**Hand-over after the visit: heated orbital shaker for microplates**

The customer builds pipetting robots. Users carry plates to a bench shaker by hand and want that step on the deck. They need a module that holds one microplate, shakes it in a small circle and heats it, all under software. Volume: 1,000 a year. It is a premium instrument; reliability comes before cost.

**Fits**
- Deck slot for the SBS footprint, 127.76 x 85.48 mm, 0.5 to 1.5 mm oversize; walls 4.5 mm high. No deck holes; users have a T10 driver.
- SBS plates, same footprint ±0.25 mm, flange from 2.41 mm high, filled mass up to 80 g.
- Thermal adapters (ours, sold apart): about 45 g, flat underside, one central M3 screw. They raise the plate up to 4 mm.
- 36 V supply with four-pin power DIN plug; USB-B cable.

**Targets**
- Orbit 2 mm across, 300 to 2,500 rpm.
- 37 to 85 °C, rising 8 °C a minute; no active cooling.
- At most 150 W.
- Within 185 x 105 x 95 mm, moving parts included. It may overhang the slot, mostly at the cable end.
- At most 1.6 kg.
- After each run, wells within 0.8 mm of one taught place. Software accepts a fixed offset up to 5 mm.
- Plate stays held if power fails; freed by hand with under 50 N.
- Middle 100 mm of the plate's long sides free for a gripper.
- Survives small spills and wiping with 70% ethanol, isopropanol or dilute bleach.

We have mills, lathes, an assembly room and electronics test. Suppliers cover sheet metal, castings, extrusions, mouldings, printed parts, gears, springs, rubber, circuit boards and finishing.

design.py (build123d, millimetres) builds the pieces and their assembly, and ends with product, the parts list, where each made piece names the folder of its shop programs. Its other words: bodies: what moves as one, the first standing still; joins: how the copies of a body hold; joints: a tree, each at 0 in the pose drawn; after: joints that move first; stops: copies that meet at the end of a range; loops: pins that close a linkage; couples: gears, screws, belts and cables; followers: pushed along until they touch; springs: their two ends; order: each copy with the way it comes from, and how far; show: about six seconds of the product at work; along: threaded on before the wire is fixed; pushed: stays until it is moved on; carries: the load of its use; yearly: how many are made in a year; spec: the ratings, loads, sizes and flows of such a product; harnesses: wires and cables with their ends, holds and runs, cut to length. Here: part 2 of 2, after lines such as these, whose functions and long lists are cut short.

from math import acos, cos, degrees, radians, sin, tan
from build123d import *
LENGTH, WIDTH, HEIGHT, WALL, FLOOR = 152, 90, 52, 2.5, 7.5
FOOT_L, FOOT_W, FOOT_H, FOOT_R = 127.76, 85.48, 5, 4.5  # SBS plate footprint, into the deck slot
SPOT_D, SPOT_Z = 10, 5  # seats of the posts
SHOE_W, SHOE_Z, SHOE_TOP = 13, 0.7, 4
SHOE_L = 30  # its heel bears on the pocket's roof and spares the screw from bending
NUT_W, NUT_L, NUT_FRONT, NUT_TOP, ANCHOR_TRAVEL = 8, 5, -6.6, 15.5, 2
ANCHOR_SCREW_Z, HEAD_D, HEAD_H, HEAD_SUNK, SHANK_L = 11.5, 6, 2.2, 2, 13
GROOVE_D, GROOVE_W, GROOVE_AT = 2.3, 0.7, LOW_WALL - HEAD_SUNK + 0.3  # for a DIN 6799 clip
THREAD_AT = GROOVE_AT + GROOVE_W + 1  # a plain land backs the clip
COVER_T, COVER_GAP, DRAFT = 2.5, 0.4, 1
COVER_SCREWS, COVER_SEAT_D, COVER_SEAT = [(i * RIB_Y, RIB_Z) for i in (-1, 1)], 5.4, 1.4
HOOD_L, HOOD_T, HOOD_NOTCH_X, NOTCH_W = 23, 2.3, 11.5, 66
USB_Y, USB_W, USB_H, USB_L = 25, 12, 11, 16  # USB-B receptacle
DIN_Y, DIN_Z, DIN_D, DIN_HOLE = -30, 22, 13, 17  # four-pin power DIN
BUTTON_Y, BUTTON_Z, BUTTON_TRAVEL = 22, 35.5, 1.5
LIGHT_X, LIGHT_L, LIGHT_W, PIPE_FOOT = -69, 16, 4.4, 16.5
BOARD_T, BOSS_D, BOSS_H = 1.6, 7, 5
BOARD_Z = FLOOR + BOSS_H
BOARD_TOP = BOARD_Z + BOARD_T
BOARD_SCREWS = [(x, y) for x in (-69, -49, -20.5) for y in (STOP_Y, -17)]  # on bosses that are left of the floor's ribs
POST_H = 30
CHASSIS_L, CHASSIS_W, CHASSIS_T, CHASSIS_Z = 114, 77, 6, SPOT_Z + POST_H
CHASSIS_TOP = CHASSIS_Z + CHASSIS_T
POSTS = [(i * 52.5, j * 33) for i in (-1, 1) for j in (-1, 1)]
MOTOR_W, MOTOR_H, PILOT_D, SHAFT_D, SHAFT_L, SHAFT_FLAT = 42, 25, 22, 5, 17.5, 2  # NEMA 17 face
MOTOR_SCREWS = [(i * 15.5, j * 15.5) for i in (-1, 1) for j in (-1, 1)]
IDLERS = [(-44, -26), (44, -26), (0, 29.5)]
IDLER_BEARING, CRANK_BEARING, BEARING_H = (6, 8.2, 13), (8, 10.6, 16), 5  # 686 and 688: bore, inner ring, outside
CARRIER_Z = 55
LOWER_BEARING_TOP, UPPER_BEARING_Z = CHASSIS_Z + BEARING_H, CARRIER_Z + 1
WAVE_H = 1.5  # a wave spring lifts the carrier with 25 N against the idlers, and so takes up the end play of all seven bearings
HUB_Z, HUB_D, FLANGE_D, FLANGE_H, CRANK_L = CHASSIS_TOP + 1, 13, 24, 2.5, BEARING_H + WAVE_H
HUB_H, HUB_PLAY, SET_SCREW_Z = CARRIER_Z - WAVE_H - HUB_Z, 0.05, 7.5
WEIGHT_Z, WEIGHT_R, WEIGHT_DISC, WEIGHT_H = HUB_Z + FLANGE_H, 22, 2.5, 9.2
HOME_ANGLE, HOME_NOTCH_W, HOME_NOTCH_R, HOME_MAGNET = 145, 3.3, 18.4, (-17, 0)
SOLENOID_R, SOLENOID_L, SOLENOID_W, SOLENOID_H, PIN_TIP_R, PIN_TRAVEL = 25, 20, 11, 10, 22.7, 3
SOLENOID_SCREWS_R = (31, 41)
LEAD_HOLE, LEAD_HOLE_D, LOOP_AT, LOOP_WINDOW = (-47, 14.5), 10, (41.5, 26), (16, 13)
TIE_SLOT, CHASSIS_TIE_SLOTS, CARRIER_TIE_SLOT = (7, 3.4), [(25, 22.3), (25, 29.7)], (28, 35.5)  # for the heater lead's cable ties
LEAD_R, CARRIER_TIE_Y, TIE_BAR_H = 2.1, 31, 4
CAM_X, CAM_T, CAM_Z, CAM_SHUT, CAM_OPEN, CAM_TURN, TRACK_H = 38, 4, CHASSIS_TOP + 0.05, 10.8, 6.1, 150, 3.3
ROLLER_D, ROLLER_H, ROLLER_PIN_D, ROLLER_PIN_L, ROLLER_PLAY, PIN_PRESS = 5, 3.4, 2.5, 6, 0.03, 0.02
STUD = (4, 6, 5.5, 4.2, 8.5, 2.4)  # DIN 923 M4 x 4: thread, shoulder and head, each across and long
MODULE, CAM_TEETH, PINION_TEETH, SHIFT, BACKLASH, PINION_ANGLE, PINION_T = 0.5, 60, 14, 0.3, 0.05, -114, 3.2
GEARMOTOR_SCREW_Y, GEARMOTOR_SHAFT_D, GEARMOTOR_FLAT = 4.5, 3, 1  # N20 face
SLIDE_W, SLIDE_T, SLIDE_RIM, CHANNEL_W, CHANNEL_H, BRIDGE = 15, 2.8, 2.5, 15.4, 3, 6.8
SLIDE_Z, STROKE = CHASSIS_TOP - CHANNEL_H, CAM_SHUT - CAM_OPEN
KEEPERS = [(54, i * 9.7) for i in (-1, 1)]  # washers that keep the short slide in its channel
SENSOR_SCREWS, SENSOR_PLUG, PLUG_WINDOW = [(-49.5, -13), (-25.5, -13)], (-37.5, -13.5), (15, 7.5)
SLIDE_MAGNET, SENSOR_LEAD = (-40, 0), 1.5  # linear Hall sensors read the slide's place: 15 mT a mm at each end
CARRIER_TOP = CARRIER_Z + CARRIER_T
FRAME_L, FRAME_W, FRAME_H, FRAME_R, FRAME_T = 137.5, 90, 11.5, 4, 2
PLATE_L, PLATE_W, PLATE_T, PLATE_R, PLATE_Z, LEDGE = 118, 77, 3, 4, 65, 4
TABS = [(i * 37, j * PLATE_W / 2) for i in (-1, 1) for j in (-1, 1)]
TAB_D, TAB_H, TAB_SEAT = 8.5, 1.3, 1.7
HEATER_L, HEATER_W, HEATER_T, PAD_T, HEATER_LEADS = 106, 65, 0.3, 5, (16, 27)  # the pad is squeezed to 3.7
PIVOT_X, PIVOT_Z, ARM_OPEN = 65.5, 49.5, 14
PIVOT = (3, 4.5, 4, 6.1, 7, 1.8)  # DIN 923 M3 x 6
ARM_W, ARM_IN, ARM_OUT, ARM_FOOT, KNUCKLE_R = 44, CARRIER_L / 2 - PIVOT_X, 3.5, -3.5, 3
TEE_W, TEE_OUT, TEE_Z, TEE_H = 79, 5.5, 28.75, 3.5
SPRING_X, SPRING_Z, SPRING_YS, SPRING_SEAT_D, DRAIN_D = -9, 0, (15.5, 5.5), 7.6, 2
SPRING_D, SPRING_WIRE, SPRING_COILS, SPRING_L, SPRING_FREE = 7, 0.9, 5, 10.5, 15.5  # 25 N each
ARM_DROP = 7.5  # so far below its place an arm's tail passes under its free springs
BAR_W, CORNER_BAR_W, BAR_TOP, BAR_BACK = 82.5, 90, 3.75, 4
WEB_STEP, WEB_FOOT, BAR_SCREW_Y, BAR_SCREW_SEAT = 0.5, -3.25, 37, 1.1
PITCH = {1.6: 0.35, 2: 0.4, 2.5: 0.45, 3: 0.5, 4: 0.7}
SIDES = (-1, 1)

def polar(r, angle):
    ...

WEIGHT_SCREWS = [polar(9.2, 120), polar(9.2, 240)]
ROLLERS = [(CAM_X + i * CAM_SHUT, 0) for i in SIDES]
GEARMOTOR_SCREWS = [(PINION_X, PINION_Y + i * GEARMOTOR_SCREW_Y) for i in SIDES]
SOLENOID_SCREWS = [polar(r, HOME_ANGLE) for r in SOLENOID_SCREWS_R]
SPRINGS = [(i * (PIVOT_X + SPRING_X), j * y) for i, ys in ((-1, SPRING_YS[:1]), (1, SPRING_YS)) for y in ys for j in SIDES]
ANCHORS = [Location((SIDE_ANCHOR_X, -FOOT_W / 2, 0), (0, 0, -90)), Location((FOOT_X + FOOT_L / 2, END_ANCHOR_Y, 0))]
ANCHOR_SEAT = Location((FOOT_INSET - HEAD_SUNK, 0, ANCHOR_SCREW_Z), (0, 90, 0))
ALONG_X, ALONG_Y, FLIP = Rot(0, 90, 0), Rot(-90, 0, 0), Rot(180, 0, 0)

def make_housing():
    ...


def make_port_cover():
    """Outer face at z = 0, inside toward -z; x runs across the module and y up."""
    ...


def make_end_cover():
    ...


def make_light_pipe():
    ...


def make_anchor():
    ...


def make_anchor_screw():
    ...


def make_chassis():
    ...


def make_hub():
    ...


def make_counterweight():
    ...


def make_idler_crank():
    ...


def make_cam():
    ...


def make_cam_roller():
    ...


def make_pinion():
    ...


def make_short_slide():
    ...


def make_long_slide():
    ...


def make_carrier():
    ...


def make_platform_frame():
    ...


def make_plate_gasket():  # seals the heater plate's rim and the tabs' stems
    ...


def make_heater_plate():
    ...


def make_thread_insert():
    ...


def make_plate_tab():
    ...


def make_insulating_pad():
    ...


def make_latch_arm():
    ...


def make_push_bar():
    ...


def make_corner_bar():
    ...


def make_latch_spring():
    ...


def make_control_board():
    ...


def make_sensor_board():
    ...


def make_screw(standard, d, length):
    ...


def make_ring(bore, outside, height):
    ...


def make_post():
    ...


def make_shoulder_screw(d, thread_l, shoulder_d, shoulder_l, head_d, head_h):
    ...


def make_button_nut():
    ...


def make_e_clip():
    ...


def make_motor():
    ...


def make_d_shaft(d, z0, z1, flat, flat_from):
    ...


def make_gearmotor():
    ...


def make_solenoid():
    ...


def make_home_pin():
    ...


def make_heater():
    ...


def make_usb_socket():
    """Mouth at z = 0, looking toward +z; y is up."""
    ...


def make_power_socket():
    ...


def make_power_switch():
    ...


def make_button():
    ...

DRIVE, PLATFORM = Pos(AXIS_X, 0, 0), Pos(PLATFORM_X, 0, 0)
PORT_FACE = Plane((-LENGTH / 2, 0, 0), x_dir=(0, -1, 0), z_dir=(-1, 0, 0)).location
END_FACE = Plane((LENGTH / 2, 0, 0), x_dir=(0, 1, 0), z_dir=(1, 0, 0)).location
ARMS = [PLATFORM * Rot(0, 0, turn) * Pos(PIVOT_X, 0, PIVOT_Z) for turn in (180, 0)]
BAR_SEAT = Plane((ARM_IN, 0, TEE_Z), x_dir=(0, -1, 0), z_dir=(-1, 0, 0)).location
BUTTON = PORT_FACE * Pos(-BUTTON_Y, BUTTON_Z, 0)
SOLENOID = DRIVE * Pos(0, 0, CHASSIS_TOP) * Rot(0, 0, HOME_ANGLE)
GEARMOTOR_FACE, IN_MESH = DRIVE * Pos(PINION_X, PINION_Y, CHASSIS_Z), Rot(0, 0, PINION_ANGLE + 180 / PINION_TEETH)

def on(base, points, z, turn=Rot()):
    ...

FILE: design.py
if __name__ == "__main__":
    housing, arm, idler, anchor, anchor_screw = make_housing(), make_latch_arm(), make_idler_crank(), make_anchor(), make_anchor_screw()
    tab, spring, post, clip = make_plate_tab(), make_latch_spring(), make_post(), make_e_clip()
    inner, outer = make_ring(*IDLER_BEARING[:2], BEARING_H), make_ring(IDLER_BEARING[1] + 0.4, IDLER_BEARING[2], BEARING_H)
    magnet, pivot, washer = make_ring(0, 3, 2), make_shoulder_screw(*PIVOT), make_ring(2.7, 6, 0.5)
    roller, roller_pin = make_cam_roller(), make_ring(0, ROLLER_PIN_D, ROLLER_PIN_L)
    sunk_m2, sunk_m3, sunk_m4 = make_screw("ISO10642", 2, 8), make_screw("ISO10642", 3, 10), make_screw("ISO10642", 4, 10)
    button_m25, button_m3, button_m4 = make_screw("ISO7380", 2.5, 10), make_screw("ISO7380", 3, 8), make_screw("ISO7380", 4, 6)
    pan_m16, pan_m2, cap_m25 = make_screw("ISO7045", 1.6, 5), make_screw("ISO7045", 2, 6), make_screw("ISO4762", 2.5, 5)
    bar_screw, cover_screw = make_screw("ISO7045", 2, 4), make_screw("ISO7380", 2.5, 8)
    idler_bearings = on(DRIVE, IDLERS, CHASSIS_Z) + on(PLATFORM, IDLERS, UPPER_BEARING_Z)
    idler_screws = on(DRIVE, IDLERS, CHASSIS_Z, FLIP) + on(PLATFORM, IDLERS, UPPER_BEARING_Z + BEARING_H)
    pivots = [place * turn * Pos(0, 0, ARM_W / 2) for place in ARMS for turn in (ALONG_Y, ALONG_Y * FLIP)]
    assembly = Compound(children=[
        Location((0, 0, 0)) * housing,  # Housing-1
        PORT_FACE * make_port_cover(),  # Port cover-1
        END_FACE * make_end_cover(),  # End cover-1
        *[place * cover_screw for face in (PORT_FACE, END_FACE) for place in on(face, COVER_SCREWS, -COVER_SEAT)],  # Cover screw
        Pos(LIGHT_X, 0, HEIGHT - HOOD_T) * make_light_pipe(),  # Light pipe-1
        BUTTON * make_power_switch(),  # Power switch-1
        BUTTON * make_button(),  # Button-1
        BUTTON * Pos(0, 0, -COVER_T - 2) * make_button_nut(),  # Switch nut-1
        *[place * anchor for place in ANCHORS],  # Anchor
        *[place * ANCHOR_SEAT * anchor_screw for place in ANCHORS],  # Anchor screw
        *[place * ANCHOR_SEAT * Pos(0, 0, -GROOVE_AT - 0.65) * clip for place in ANCHORS],  # Anchor clip
        Pos(0, 0, BOARD_Z) * make_control_board(),  # Control board-1
        *[Pos(x, y, BOARD_TOP) * button_m3 for x, y in BOARD_SCREWS],  # Board screw
        PORT_FACE * Pos(-USB_Y, BOARD_TOP + USB_H / 2, 0) * make_usb_socket(),  # USB socket-1
        PORT_FACE * Pos(-DIN_Y, DIN_Z, 2) * make_power_socket(),  # Power socket-1
        *[place * post for place in on(DRIVE, POSTS, SPOT_Z)],  # Post
        *[place * sunk_m4 for place in on(DRIVE, POSTS, 0, FLIP)],  # Floor screw
        DRIVE * Pos(0, 0, CHASSIS_Z) * make_chassis(),  # Chassis-1
        DRIVE * Pos(0, 0, CHASSIS_Z) * make_motor(),  # Motor-1
        DRIVE * Pos(0, 0, CHASSIS_Z) * Rot(0, 0, 90) * make_d_shaft(SHAFT_D, 3 - MOTOR_H, SHAFT_L, SHAFT_FLAT, 7),  # Motor shaft-1
        *[place * sunk_m3 for place in on(DRIVE, MOTOR_SCREWS, CHASSIS_TOP)],  # Motor screw
        DRIVE * Pos(0, 0, HUB_Z) * make_hub(),  # Eccentric hub-1
        DRIVE * Pos(-SHAFT_FLAT - 4, 0, HUB_Z + SET_SCREW_Z) * Rot(0, -90, 0) * make_screw("ISO4026", 3, 4),  # Set screw-1
        DRIVE * Pos(0, 0, WEIGHT_Z) * make_counterweight(),  # Counterweight-1
        *[place * cap_m25 for place in on(DRIVE, WEIGHT_SCREWS, WEIGHT_Z + WEIGHT_DISC)],  # Weight screw
        *[place * magnet for place in on(DRIVE, [HOME_MAGNET], WEIGHT_Z) + on(DRIVE, [SLIDE_MAGNET], SLIDE_Z + SLIDE_T - 2.1)],  # Magnet
        PLATFORM * Pos(0, 0, CARRIER_Z - WAVE_H) * make_ring(CRANK_BEARING[0] + 0.2, CRANK_BEARING[1], WAVE_H),  # Wave spring-1
        PLATFORM * Pos(0, 0, CARRIER_Z) * make_ring(*CRANK_BEARING[:2], BEARING_H),  # Crank bearing inner-1
        PLATFORM * Pos(0, 0, CARRIER_Z) * make_ring(CRANK_BEARING[1] + 0.4, CRANK_BEARING[2], BEARING_H),  # Crank bearing outer-1
        *[place * idler for place in on(DRIVE, IDLERS, LOWER_BEARING_TOP)],  # Idler crank
        *[place * inner for place in idler_bearings],  # Idler bearing inner
        *[place * outer for place in idler_bearings],  # Idler bearing outer
        *[place * button_m4 for place in idler_screws],  # Idler screw
        SOLENOID * make_solenoid(),  # Solenoid-1
        SOLENOID * make_home_pin(),  # Home pin-1
        *[place * sunk_m2 for place in on(DRIVE, SOLENOID_SCREWS, CHASSIS_Z, FLIP)],  # Solenoid screw
        GEARMOTOR_FACE * make_gearmotor(),  # Gearmotor-1
        GEARMOTOR_FACE * IN_MESH * make_d_shaft(GEARMOTOR_SHAFT_D, -5, 10, GEARMOTOR_FLAT, 2),  # Gearmotor shaft-1
        GEARMOTOR_FACE * IN_MESH * Pos(0, 0, CHASSIS_T + 0.2) * make_pinion(),  # Pinion-1
        *[place * pan_m16 for place in on(DRIVE, GEARMOTOR_SCREWS, SLIDE_Z)],  # Gearmotor screw
        DRIVE * Pos(CAM_X, 0, CAM_Z) * make_cam(),  # Cam-1
        DRIVE * Pos(CAM_X, 0, CHASSIS_TOP) * make_shoulder_screw(*STUD),  # Cam stud-1
        DRIVE * Pos(0, 0, SLIDE_Z) * make_long_slide(),  # Long slide-1
        DRIVE * Pos(0, 0, SLIDE_Z) * make_short_slide(),  # Short slide-1
        *[place * roller_pin for place in on(DRIVE, ROLLERS, SLIDE_Z + 0.1)],  # Roller pin
        *[place * roller for place in on(DRIVE, ROLLERS, SLIDE_Z + SLIDE_T)],  # Cam roller
        *[place * washer for place in on(DRIVE, KEEPERS, CHASSIS_TOP)],  # Keeper washer
        *[place * cap_m25 for place in on(DRIVE, KEEPERS, CHASSIS_TOP + 0.5)],  # Keeper screw
        DRIVE * Pos(0, 0, CHASSIS_TOP) * make_sensor_board(),  # Sensor board-1
        *[place * pan_m2 for place in on(DRIVE, SENSOR_SCREWS, CHASSIS_TOP + BOARD_T)],  # Sensor screw
        PLATFORM * Pos(0, 0, CARRIER_Z) * make_carrier(),  # Carrier-1
        PLATFORM * Pos(0, 0, CARRIER_Z) * make_platform_frame(),  # Platform frame-1
        PLATFORM * Pos(0, 0, CARRIER_TOP) * make_insulating_pad(),  # Insulating pad-1
        PLATFORM * Pos(0, 0, CARRIER_TOP + FRAME_T) * make_plate_gasket(),  # Plate gasket-1
        PLATFORM * Pos(0, 0, PLATE_Z) * make_heater(),  # Heater-1
        PLATFORM * Pos(0, 0, PLATE_Z) * make_heater_plate(),  # Heater plate-1
        PLATFORM * Pos(0, 0, PLATE_Z) * make_thread_insert(),  # Thread insert-1
        *[PLATFORM * Pos(x, y, PLATE_Z + TAB_SEAT) * Rot(0, 0, 180 * (y > 0)) * tab for x, y in TABS],  # Plate tab
        *[place * button_m25 for place in on(PLATFORM, TABS, CARRIER_Z, FLIP)],  # Tab screw
        *[place * arm for place in ARMS],  # Latch arm
        *[place * pivot for place in pivots],  # Pivot screw
        *[place * spring for place in on(PLATFORM, SPRINGS, PIVOT_Z + SPRING_Z)],  # Latch spring
        ARMS[0] * BAR_SEAT * make_push_bar(),  # Push bar-1
        ARMS[1] * BAR_SEAT * make_corner_bar(),  # Corner bar-1
        *[place * BAR_SEAT * Pos(i * BAR_SCREW_Y, 0, BAR_SCREW_SEAT) * bar_screw for place in ARMS for i in SIDES],  # Bar screw
    ])


def copies(name, *numbers):
    return [f"{name}-{n}" for n in numbers]


def made(name, material, finish):
    return {name: {"folder": name.lower().replace(" ", "_"), "material": material, "finish": finish}}


def locked(screw):
    return {"bought": f"{screw} with nylon locking patch"}


def thread(d, start, end, male=False, pitch=None):
    return {"male": male, "d": d, "pitch": pitch or PITCH[d], "from": start, "to": end}


def point(place, x=0, y=0, z=0):
    return [round(v, 3) for v in (place * Pos(x, y, z)).position]


def put(names, way, travel=40):
    return {"put": names, "from": way, "travel": travel}


def harness(name, after, socket, end, runs, wires, holds=None):
    """From a unit to its socket on the control board, pin to pin; wires are net, size and colour, amps."""
    return {"name": name, "after": after, "ends": {"unit": end, "board": {"board": "Control board-1", "ref": socket}}, "holds": holds or {},
            "runs": runs, "wires": [[net, f"unit.{n}", f"board.{n}", *wire] for n, (net, *wire) in enumerate(wires, 1)]}


def leads(on, by, at, out, row, pitch):
    return {"on": on, "by": by, "at": at, "out": out, "row": row, "pitch": pitch}


BLACK, ALUMINIUM, STEEL, BRASS = "#333333 plastic", "aluminium 6061-T6", "stainless steel 303", "brass C360"
GEAR_STEEL, BRONZE = "nitriding steel 31CrMoV9", "bronze CuAl10"
COAT = "black paint"  # epoxy electrocoat, 0.02 thick, against bleach; bearing seats, close bores and threads are plugged
MOTOR = "brushless motor NEMA 17 x 25, 36 V 20 W 4000 rpm, 50 N thrust, with Hall sensors"
GEARMOTOR = "N20 gearmotor 12 V 2 W, 380:1, 0.25 Nm"
LOCK = "push solenoid 36 V 2 W, 20 x 11 x 10, with return spring"
SWITCH = "latching push switch M8, 48 V 0.5 A"
ABOVE, BELOW, LEFT, RIGHT, FRONT, BACK = [0, 0, 1], [0, 0, -1], [-1, 0, 0], [1, 0, 0], [0, -1, 0], [0, 1, 0]
ENDS = (("near", 1, "Push bar-1", "Long slide-1", LEFT), ("far", 2, "Corner bar-1", "Short slide-1", RIGHT))
SHOES = (("side", 1, FRONT), ("end", 2, RIGHT))
ANCHOR_TURNS = 360 * ANCHOR_TRAVEL / PITCH[3]
LATCH_TURN = CAM_TURN * CAM_TEETH / PINION_TEETH
LATCH_SPRINGS = copies("Latch spring", 1, 2, 3, 4, 5, 6)

product = {
    "name": "Heated orbital microplate shaker module",
    "yearly": 1000,
    "pieces": {
        **made("Housing", "aluminium 6063-T6", COAT),
        **made("Port cover", "PC", BLACK),
        **made("End cover", "PC", BLACK),
        **made("Light pipe", "PC", "clear"),  # the LEDs under it show white, amber, or red while the plate is hot
        **made("Anchor", "stainless steel 17-4PH", "stainless steel"),
        "Anchor screw": {"folder": "anchor_screw", "material": "alloy steel 42CrMo4", "finish": "blackened steel",
                         "threads": [thread(3, [0, 0, -THREAD_AT], [0, 0, -SHANK_L], True)]},
        **made("Control board", "FR4", "green plastic"),  # its accelerometer stops the motor when the housing rocks or slides
        **made("Sensor board", "FR4", "green plastic"),
        **made("Chassis", ALUMINIUM, COAT),
        **made("Eccentric hub", STEEL, "stainless steel"),
        **made("Counterweight", BRASS, "brass"),
        **made("Idler crank", STEEL, "stainless steel"),
        **made("Pinion", GEAR_STEEL, "steel"),
        **made("Cam", GEAR_STEEL, "steel"),  # teeth, tracks, rollers, slides and pivots are greased
        **made("Cam roller", BRONZE, "bronze"),
        **made("Long slide", BRASS, "brass"),
        **made("Short slide", BRASS, "brass"),
        **made("Carrier", ALUMINIUM, COAT),
        **made("Platform frame", "PC", BLACK),
        **made("Insulating pad", "foam", "#a8452c rubber"),  # extra-soft silicone foam, good for 200 C
        **made("Plate gasket", "foam", "#202020 rubber"),  # closed-cell silicone foam, good for 200 C
        **made("Heater plate", ALUMINIUM, COAT),
        **made("Thread insert", STEEL, "blackened steel"),
        **made("Plate tab", "PEEK", BLACK),
        **made("Latch arm", ALUMINIUM, COAT),
        **made("Push bar", "PC", BLACK),
        **made("Corner bar", "PC", BLACK),
        **made("Latch spring", "stainless steel 304", "stainless steel"),
        "Motor": {"bought": MOTOR, "finish": "black paint", "grams": 250,
                  "threads": [thread(3, [x, y, 0], [x, y, -5.5]) for x, y in MOTOR_SCREWS]},
        "Motor shaft": {"bought": MOTOR, "finish": "steel", "grams": 6},
        "Gearmotor": {"bought": GEARMOTOR, "finish": "steel", "grams": 9,
                      "threads": [thread(1.6, [0, i * GEARMOTOR_SCREW_Y, 0], [0, i * GEARMOTOR_SCREW_Y, -3]) for i in SIDES]},
        "Gearmotor shaft": {"bought": GEARMOTOR, "finish": "steel", "grams": 1},
        "Solenoid": {"bought": LOCK, "finish": "zinc steel", "grams": 11,
                     "threads": [thread(2, [r, 0, 0], [r, 0, 2.7]) for r in SOLENOID_SCREWS_R]},
        "Home pin": {"bought": LOCK, "finish": "steel", "grams": 2},
        "Heater": {"bought": "etched foil heater 36 V 100 W with two NTC thermistors and thermal fuse 130 C",
                   "finish": "#c8861e plastic", "material": "polyimide", "grams": 6},
        "USB socket": {"bought": "USB-B socket, right angle, through hole", "finish": "nickel", "inside": "white plastic", "grams": 4},
        "Power socket": {"bought": "power DIN socket 4-pin, 48 V 7.5 A, right angle", "finish": "#202020 plastic", "grams": 7},
        "Power switch": {"bought": SWITCH, "finish": "#202020 plastic", "grams": 3, "threads": [thread(8, [0, 0, 0], [0, 0, -8], True, 0.75)]},
        "Button": {"bought": SWITCH, "finish": BLACK, "grams": 0.5},
        "Switch nut": {"bought": "panel nut M8x0.75, 11 across flats", "finish": "nickel", "material": "brass", "grams": 1,
                       "threads": [thread(8, [0, 0, 0], [0, 0, 2], pitch=0.75)]},
        "Post": {"bought": "hexagon standoff M4 x 30, male-female", "finish": "zinc steel", "material": "steel", "grams": 10,
                 "threads": [thread(4, [0, 0, 0], [0, 0, 8]), thread(4, [0, 0, POST_H], [0, 0, POST_H + 5.5], True)]},
        "Wave spring": {"bought": "wave spring 8.2 x 10.6, free 3.5, 25 N at 1.5", "finish": "stainless steel", "material": "stainless steel", "grams": 0.2},
        "Crank bearing inner": {"bought": "BEARING 688"}, "Crank bearing outer": {"bought": "BEARING 688"},
        "Idler bearing inner": {"bought": "BEARING 686"}, "Idler bearing outer": {"bought": "BEARING 686"},
        "Magnet": {"bought": "MAGNET 3x2"},
        "Roller pin": {"bought": "hardened dowel pin ISO 8734 2.5 x 6", "finish": "steel", "material": "hardened steel", "grams": 0.2},
        "Keeper washer": {"bought": "ISO7089 M2.5"},
        "Anchor clip": {"bought": "DIN6799 2.3"},
        "Cam stud": {**locked("shoulder screw DIN 923 M4 x 4"), "finish": "steel", "material": "steel", "grams": 2,
                     "threads": [thread(4, [0, 0, 0], [0, 0, -STUD[1]], True)]},
        "Pivot screw": {**locked("shoulder screw DIN 923 M3 x 6"), "finish": "blackened steel", "material": "stainless steel", "grams": 1.3,
                        "threads": [thread(3, [0, 0, 0], [0, 0, -PIVOT[1]], True)]},
        "Cover screw": {**locked("ISO7380 M2.5x8"), "finish": "blackened steel"},
        "Solenoid screw": locked("ISO10642 M2x8"),
        "Motor screw": locked("ISO10642 M3x10"),
        "Floor screw": locked("ISO10642 M4x10"),
        "Tab screw": locked("ISO7380 M2.5x10"),
        "Board screw": locked("ISO7380 M3x8"),
        "Idler screw": locked("ISO7380 M4x6"),
        "Weight screw": locked("ISO4762 M2.5x5"),
        "Keeper screw": locked("ISO4762 M2.5x5"),
        "Set screw": locked("ISO4026 M3x4"),
        "Gearmotor screw": locked("ISO7045 M1.6x5"),
        "Sensor screw": locked("ISO7045 M2x6"),
        "Bar screw": {**locked("ISO7045 M2x4"), "finish": "stainless steel"},
    },
    "bodies": {
        "base": ["Housing-1"],
        "rotor": ["Motor shaft-1", "Eccentric hub-1", "Set screw-1", "Counterweight-1", *copies("Weight screw", 1, 2), "Magnet-1",
                  "Wave spring-1", "Crank bearing inner-1"],
        "platform": ["Carrier-1", "Crank bearing outer-1", *copies("Idler bearing outer", 4, 5, 6), "Platform frame-1", "Insulating pad-1",
                     "Plate gasket-1", "Heater-1", "Heater plate-1", "Thread insert-1", *LATCH_SPRINGS,
                     *[f"{name}-{n}" for name in ("Plate tab", "Tab screw") for n in (1, 2, 3, 4)]],
        **{f"idler {n}": [f"Idler crank-{n}", *copies("Idler bearing inner", n, n + 3), *copies("Idler screw", n, n + 3)] for n in (1, 2, 3)},
        **{f"{end} arm": [f"Latch arm-{n}", bar, *copies("Bar screw", 2 * n - 1, 2 * n), *copies("Pivot screw", 2 * n - 1, 2 * n)]
           for end, n, bar, _, _ in ENDS},
        "pinion": ["Pinion-1", "Gearmotor shaft-1"],
        "cam": ["Cam-1"],
        "near slide": ["Long slide-1", "Roller pin-1", "Magnet-2"],
        "far slide": ["Short slide-1", "Roller pin-2"],
        **{f"{end} roller": [f"Cam roller-{n}"] for end, n, *_ in ENDS},
        "home pin": ["Home pin-1"],
        "button": ["Button-1"],
        **{f"{side} anchor": [f"Anchor-{n}"] for side, n, _ in SHOES},
        **{f"{side} screw": [f"Anchor screw-{n}", f"Anchor clip-{n}"] for side, n, _ in SHOES},
    },
    "joins": [
        ["Light pipe-1", "Port cover-1", "glue"], ["Heater-1", "Heater plate-1", "glue"], ["Thread insert-1", "Heater plate-1", "press"],
        ["USB socket-1", "Control board-1", "solder"], ["Power socket-1", "Control board-1", "solder"],
        ["Pinion-1", "Gearmotor shaft-1", "glue"], ["Magnet-1", "Counterweight-1", "glue"], ["Magnet-2", "Long slide-1", "glue"],
        ["Crank bearing outer-1", "Carrier-1", "glue"],
        *[[f"Idler bearing outer-{n}", "Chassis-1" if n < 4 else "Carrier-1", "glue"] for n in range(1, 7)],
        *[[f"Roller pin-{n}", piece, "press"] for _, n, _, piece, _ in ENDS],
    ],
    "joints": [
        {"name": "shake", "type": "hinge", "on": "base", "moves": "rotor", "at": point(DRIVE, z=HUB_Z), "axis": BELOW},
        {"name": "crank", "type": "hinge", "on": "rotor", "moves": "platform", "at": point(PLATFORM, z=CARRIER_Z + BEARING_H / 2), "axis": ABOVE},
        *[{"name": f"idler {n}", "type": "hinge", "on": "base", "moves": f"idler {n}", "at": point(DRIVE, x, y, CHASSIS_Z + BEARING_H / 2),
           "axis": BELOW} for n, (x, y) in enumerate(IDLERS, 1)],
        {"name": "latch", "type": "hinge", "on": "base", "moves": "pinion", "at": point(GEARMOTOR_FACE, z=CHASSIS_T), "axis": BELOW,
         "range": [0, LATCH_TURN]},
        {"name": "cam", "type": "hinge", "on": "base", "moves": "cam", "at": point(DRIVE, CAM_X, 0, CAM_Z), "axis": ABOVE, "range": [0, CAM_TURN]},
        *[{"name": f"{end} slide", "type": "slide", "on": "base", "moves": f"{end} slide", "at": point(DRIVE, out[0] * 50, 0, SLIDE_Z),
           "axis": [-out[0], 0, 0], "range": [0, STROKE]} for end, _, _, _, out in ENDS],
        *[{"name": f"{end} roller", "type": "hinge", "on": f"{end} slide", "moves": f"{end} roller", "axis": ABOVE,
           "at": point(DRIVE, *ROLLERS[n - 1], CAM_Z + TRACK_H / 2)} for end, n, *_ in ENDS],
        *[{"name": f"{end} arm", "type": "hinge", "on": "platform", "moves": f"{end} arm", "at": point(ARMS[n - 1]), "axis": [0, out[0], 0],
           "range": [0, ARM_OPEN]} for end, n, _, _, out in ENDS],  # the cam opens them 11 degrees, a hand to the stop
        {"name": "home pin", "type": "slide", "on": "base", "moves": "home pin", "at": point(SOLENOID, SOLENOID_R, 0, SOLENOID_H / 2),
         "axis": [*polar(-1, HOME_ANGLE), 0], "range": [0, PIN_TRAVEL]},
        {"name": "button", "type": "slide", "on": "base", "moves": "button", "at": point(BUTTON), "axis": RIGHT, "range": [0, BUTTON_TRAVEL]},
        *[{"name": f"{side} screw", "type": "hinge", "on": "base", "moves": f"{side} screw", "at": point(ANCHORS[n - 1] * ANCHOR_SEAT),
           "axis": [-v for v in out], "range": [0, ANCHOR_TURNS]} for side, n, out in SHOES],
        *[{"name": f"{side} anchor", "type": "slide", "on": "base", "moves": f"{side} anchor", "at": point(ANCHORS[n - 1], -SHOE_L / 2, 0, SHOE_TOP),
           "axis": out, "range": [0, ANCHOR_TRAVEL]} for side, n, out in SHOES],
    ],
    "loops": [{"between": [f"idler {n}", "platform"], "at": point(PLATFORM, x, y, UPPER_BEARING_Z + BEARING_H / 2), "axis": ABOVE}
              for n, (x, y) in enumerate(IDLERS, 1)],
    "couples": [{"follows": "cam", "drive": "latch", "ratio": PINION_TEETH / CAM_TEETH, "between": ["Cam-1", "Pinion-1"]},
                *[{"follows": f"{side} anchor", "drive": f"{side} screw", "ratio": PITCH[3] / 360, "between": [f"Anchor-{n}", f"Anchor screw-{n}"]}
                  for side, n, _ in SHOES]],
    "followers": [*[{"joint": f"{end} slide", "between": [f"Cam roller-{n}", "Cam-1"], "pushed": True} for end, n, *_ in ENDS],
                  *[{"joint": f"{end} arm", "between": [f"Latch arm-{n}", piece], "toward": -1} for end, n, _, piece, _ in ENDS]],
    "stops": [*[{"joint": f"{end} arm", "at": angle, "between": [f"Latch arm-{n}", "Carrier-1"]} for end, n, *_ in ENDS for angle in (0, ARM_OPEN)],
              *[{"joint": f"{side} anchor", "at": at, "between": [f"Anchor-{n}", "Housing-1"]} for side, n, _ in SHOES for at in (0, ANCHOR_TRAVEL)]],
    "springs": [{"copy": f"Latch spring-{n}", "from": ["far arm" if x > 0 else "near arm", point(PLATFORM, x, y, PIVOT_Z + SPRING_Z)],
                 "to": ["platform", point(PLATFORM, x, y, PIVOT_Z + SPRING_Z + SPRING_L)]} for n, (x, y) in enumerate(SPRINGS, 1)],
    "order": [
        put(["Housing-1"], ABOVE),
        put(copies("Anchor", 1, 2), BELOW),
        *[put([f"Anchor screw-{n}"], out) for _, n, out in SHOES],
        {"put": ["Anchor clip-1"], "path": [[0, 0, 10], [0, 10, 0], [0, 0, 50]]},
        put(["Anchor clip-2"], ABOVE, 60),
        {"group": "board", "steps": [put(["Control board-1"], ABOVE), put(["USB socket-1", "Power socket-1"], ABOVE)]},
        {"put": ["@board"], "path": [[0, 0, 4], [-90, 0, 0]]},
        put(copies("Board screw", 1, 2, 3, 4, 5, 6), ABOVE, 60),
        {"group": "platform", "steps": [
            put(["Carrier-1"], ABOVE),
            put(["Crank bearing inner-1", "Crank bearing outer-1"], BELOW),
            *[put([f"Idler bearing inner-{n}", f"Idler bearing outer-{n}"], ABOVE) for n in (4, 5, 6)],
            put(copies("Idler crank", 1, 2, 3), BELOW),
            put(copies("Idler screw", 4, 5, 6), ABOVE),
            put(["Platform frame-1"], ABOVE),
            put(["Insulating pad-1", "Plate gasket-1"], ABOVE),
            {"group": "hot plate", "steps": [put(["Heater plate-1"], ABOVE), put(["Thread insert-1"], BELOW), put(["Heater-1"], BELOW)]},
            put(["@hot plate"], ABOVE),
            put(copies("Plate tab", 1, 2, 3, 4), ABOVE),
            put(copies("Tab screw", 1, 2, 3, 4), BELOW),
            put(LATCH_SPRINGS, BELOW),
            *[{"put": [f"Latch arm-{n}"], "path": [[0, 0, -ARM_DROP], [30 * out[0], 0, 0]]} for _, n, _, _, out in ENDS],
            put(copies("Pivot screw", 1, 4), FRONT),
            put(copies("Pivot screw", 2, 3), BACK),
            put(["Push bar-1", "Corner bar-1"], ABOVE),
            put(copies("Bar screw", 1, 2), RIGHT, 15),
            put(copies("Bar screw", 3, 4), LEFT, 15)]},
        {"group": "shaker", "steps": [
            put(["Chassis-1"], ABOVE),
            put(["Motor-1", "Motor shaft-1"], BELOW),
            put(copies("Motor screw", 1, 2, 3, 4), ABOVE),
            put(["Solenoid-1", "Home pin-1"], ABOVE),
            put(copies("Solenoid screw", 1, 2), BELOW),
            put(["Gearmotor-1", "Gearmotor shaft-1"], BELOW),
            put(copies("Gearmotor screw", 1, 2), ABOVE),
            *[{"group": f"{end} slide", "steps": [put([piece], ABOVE), put([f"Roller pin-{n}"], ABOVE)]} for end, n, _, piece, _ in ENDS],
            *[put([f"@{end} slide"], ABOVE) for end, *_ in ENDS],
            put(["Magnet-2", *copies("Cam roller", 1, 2), *copies("Keeper washer", 1, 2)], ABOVE),
            put(copies("Keeper screw", 1, 2), ABOVE),
            put(["Cam-1"], ABOVE),
            put(["Cam stud-1"], ABOVE),
            put(["Pinion-1"], ABOVE),
            put(["Sensor board-1"], ABOVE),
            put(copies("Sensor screw", 1, 2), ABOVE),
            {"group": "crank", "steps": [put(["Counterweight-1"], ABOVE), put(["Magnet-1"], BELOW), put(["Eccentric hub-1"], BELOW),
                                         put(copies("Weight screw", 1, 2), ABOVE)]},
            put(["@crank"], ABOVE),
            put(["Set screw-1"], LEFT),
            put(["Wave spring-1"], ABOVE),
            put(["@platform"], ABOVE),
            *[put([f"Idler bearing inner-{n}", f"Idler bearing outer-{n}"], BELOW) for n in (1, 2, 3)],
            put(copies("Idler screw", 1, 2, 3), BELOW),
            put(copies("Post", 1, 2, 3, 4), BELOW)]},
        put(["@shaker"], ABOVE, 70),
        put(copies("Floor screw", 1, 2, 3, 4), BELOW),
        {"group": "port end", "steps": [put(["Port cover-1"], ABOVE), put(["Light pipe-1"], BELOW, 60), put(["Power switch-1", "Button-1"], LEFT),
                                        put(["Switch nut-1"], RIGHT)]},
        put(["@port end"], LEFT),
        put(["End cover-1"], RIGHT),
        put(copies("Cover screw", 1, 2), LEFT),
        put(copies("Cover screw", 3, 4), RIGHT),
    ],
    "show": [{"move": {"button": BUTTON_TRAVEL}, "seconds": 0.3}, {"move": {"button": 0}, "seconds": 0.3}, {"light": True, "seconds": 0.4},
             {"move": {"latch": LATCH_TURN}, "seconds": 1.2}, {"move": {"latch": 0}, "seconds": 1.2},
             {"move": {"shake": 2880}, "seconds": 3, "steady": True}, {"move": {"home pin": PIN_TRAVEL}, "seconds": 0.3}],
    "carries": [{"on": ["Heater plate-1"], "newtons": 20}],
    # The leads are long enough to be plugged in while the shaker is held 70 mm above its place
    "harnesses": [
        harness("Heater", "@platform", "J4", leads("Heater-1", "lead", point(PLATFORM, *HEATER_LEADS, PLATE_Z - 1.6), RIGHT, BACK, 1.7),
                [{"via": ["unit", 15, "moving"], "cover": "sleeve"},  # in the loop that follows the orbit, the fine-stranded wires lie loose
                 ["moving", 50, point(DRIVE, *LOOP_AT, CHASSIS_TOP + 4), "fixed", 120, [19, 28, 30], [18, 36, 27], [44, 37, 24], [51, 29, 16], [38, 27, 13], "board"]],
                [("HEATER", "AWG22 flex silicone white", 2.8), ("+36V", "AWG22 flex silicone red", 2.8), ("NTC1", "AWG28 flex silicone yellow"),
                 ("NTC2", "AWG28 flex silicone green"), ("GND", "AWG28 flex silicone black")],
                {"moving": {"tie": "Carrier-1", "at": point(PLATFORM, CARRIER_TIE_SLOT[0], CARRIER_TIE_Y - LEAD_R, CARRIER_Z + 3), "along": RIGHT, "after": "@hot plate"},
                 "fixed": {"tie": "Chassis-1", "at": point(DRIVE, CHASSIS_TIE_SLOTS[0][0], LOOP_AT[1], CHASSIS_Z - LEAD_R), "along": LEFT}}),
        harness("Motor", "Motor-1", "J5", leads("Motor-1", "lead", point(DRIVE, -MOTOR_W / 2, 0, CHASSIS_Z - 4), LEFT, BACK, 1.1),
                [["unit", 100, [-32, 6, 31], [-50, 8, 27], [-52, -2, 23], [-34, -4, 26], "board"]],
                [("+12V", "AWG28 red", 0.02), ("HALL1", "AWG28 orange"), ("HALL2", "AWG28 white"), ("HALL3", "AWG28 grey"),
                 ("U", "AWG26 yellow", 1), ("V", "AWG26 green", 1), ("W", "AWG26 blue", 1), ("GND", "AWG28 black", 0.02)]),
        harness("Sensors", "Sensor board-1", "J6", {"board": "Sensor board-1", "ref": "J1"},
                [["unit", 105, [-24, -20, 25], [-26, -32, 27], [-38, -24, 24], [-56, -14, 28], "board"]],
                [("+3V3", "AWG28 red", 0.02), ("HOME", "AWG28 yellow"), ("SHUT", "AWG28 green"), ("OPEN", "AWG28 blue"), ("GND", "AWG28 black", 0.02)]),
        harness("Solenoid", "Solenoid-1", "J7", leads("Solenoid-1", "lead", point(SOLENOID, 42, SOLENOID_W / 2, SOLENOID_H / 2),
                                                      [*polar(1, HOME_ANGLE + 90), 0], [*polar(1, HOME_ANGLE), 0], 1.2),
                [{"via": ["unit", 120, point(DRIVE, *LEAD_HOLE, CHASSIS_Z + 3), [-38, 20, 26], [-32, 28, 29], [-18, 35, 28], [-8, 28, 29], [-18, 22, 29], "board"],
                  "cover": "sleeve"}],
                [("PIN", "AWG28 blue", 0.06), ("+36V", "AWG28 red", 0.06)]),
        harness("Latch", "Gearmotor-1", "J8", leads("Gearmotor-1", "solder", point(GEARMOTOR_FACE, 0, 3.5, -24.8), BACK, RIGHT, 6),
                [["unit", 105, [46, -3, 14], [54, -12, 21], [44, -27, 25], [22, -28, 22], "board"]],
                [("LATCH_A", "AWG28 red", 0.4), ("LATCH_B", "AWG28 black", 0.4)]),
        harness("Button", "Switch nut-1", "J3", leads("Power switch-1", "solder", point(BUTTON, z=-14.5), RIGHT, BACK, 4),
                [["unit", 70, [-55, 23, 31], [-57, 30, 27], [-64, 33, 28], [-63, 20, 28], "board"]],
                [("BUTTON", "AWG28 white", 0.01), ("GND", "AWG28 black", 0.01)]),
    ],
    "spec": {
        "size": [158, 90, 82], "grams": 1340, "volts": 36, "watts": 130, "ip": 20, "hot": {"Heater-1": 105}, "rpm": 3000, "range_c": [20, 95],
        "meets": ["water", "ethanol", "bleach"],
        "mates": [["Housing-1", "SBS plate"], ["Heater plate-1", "SBS nest"], ["Thread insert-1", "M3"]],
        "work": [{"drive": "latch", "by": "motor", "out": f"{end} arm", "travel": 10, "rated": 250} for end, *_ in ENDS],
        "loads": [{"on": "Heater plate-1", "newtons": 20, "way": BELOW}],
        "acts": [
            {"act": "lift", "mate": "bench", "grip": "Housing-1", "at": [0, -WIDTH / 2, 30], "by": ["weight"],
             "curve": [[0, 13.7], [FOOT_H, 13.7]], "source": "worked"},
            {"act": "seat in the deck slot", "mate": "deck slot", "grip": "Housing-1", "at": [0, -WIDTH / 2, 30], "by": ["weight"],
             "curve": [[0, -13.7], [FOOT_H, -13.7]], "source": "worked"},
            *[{"act": f"set the {side} anchor with a T10 driver", "joint": f"{side} screw", "from": 0, "to": ANCHOR_TURNS, "grip": f"Anchor screw-{n}",
               "at": point(ANCHORS[n - 1] * ANCHOR_SEAT, z=HEAD_H), "hold": "Housing-1", "by": [[f"Anchor screw-{n}", f"Anchor-{n}"], "the slot's wall"],
               "curve": [[0, 5], [ANCHOR_TURNS - 90, 5], [ANCHOR_TURNS, 300]], "source": "worked"} for side, n, _ in SHOES],
            {"act": "plug in USB", "mate": "USB-B plug", "grip": "USB socket-1", "at": [-LENGTH / 2, USB_Y, BOARD_TOP + USB_H / 2], "hold": "Housing-1",
             "by": ["the socket's springs"], "curve": [[0, 0], [3, 15], [9, 12]], "source": "worked"},
            {"act": "plug in power", "mate": "power DIN plug", "grip": "Power socket-1", "at": [-LENGTH / 2 - 2, DIN_Y, DIN_Z], "hold": "Housing-1",
             "by": ["the socket's contacts", "the plug's locking sleeve"], "curve": [[0, 0], [4, 15], [8, 20]], "source": "worked"},
            {"act": "key press", "joint": "button", "from": 0, "to": BUTTON_TRAVEL, "grip": "Button-1", "at": point(BUTTON, z=4.5), "hold": "Housing-1",
             "by": ["the bought switch's spring and latch"], "curve": [[0, 1.5], [1.2, 3], [BUTTON_TRAVEL, 4]], "source": "worked"},
            {"act": "screw on the adapter", "mate": "M3 screw", "grip": "Thread insert-1", "at": point(PLATFORM, z=PLATE_Z + PLATE_T), "hold": "Housing-1",
             "by": ["the adapter on the plate"], "curve": [[0, 5], [2400, 5], [2520, 500]], "source": "worked"},
            {"act": "plate in nest", "mate": "SBS plate", "grip": "Heater plate-1", "at": point(PLATFORM, z=PLATE_Z + PLATE_T), "hold": "Housing-1",
             "by": ["the microplate's weight, with the latch open"], "curve": [[0, 1], [15, 1]], "source": "worked"},
            *[{"act": "spring clamp", "joint": f"{end} arm", "from": 0, "to": ARM_OPEN, "grip": bar, "hold": "Housing-1", "by": springs,
               "at": point(ARMS[n - 1], ARM_IN, 0, TEE_Z + BAR_TOP), "curve": [[0, 7 * len(springs)], [ARM_OPEN, 10 * len(springs)]], "source": "worked"}
              for (end, n, bar, *_), springs in zip(ENDS, (LATCH_SPRINGS[:2], LATCH_SPRINGS[2:]))]],
    },
}
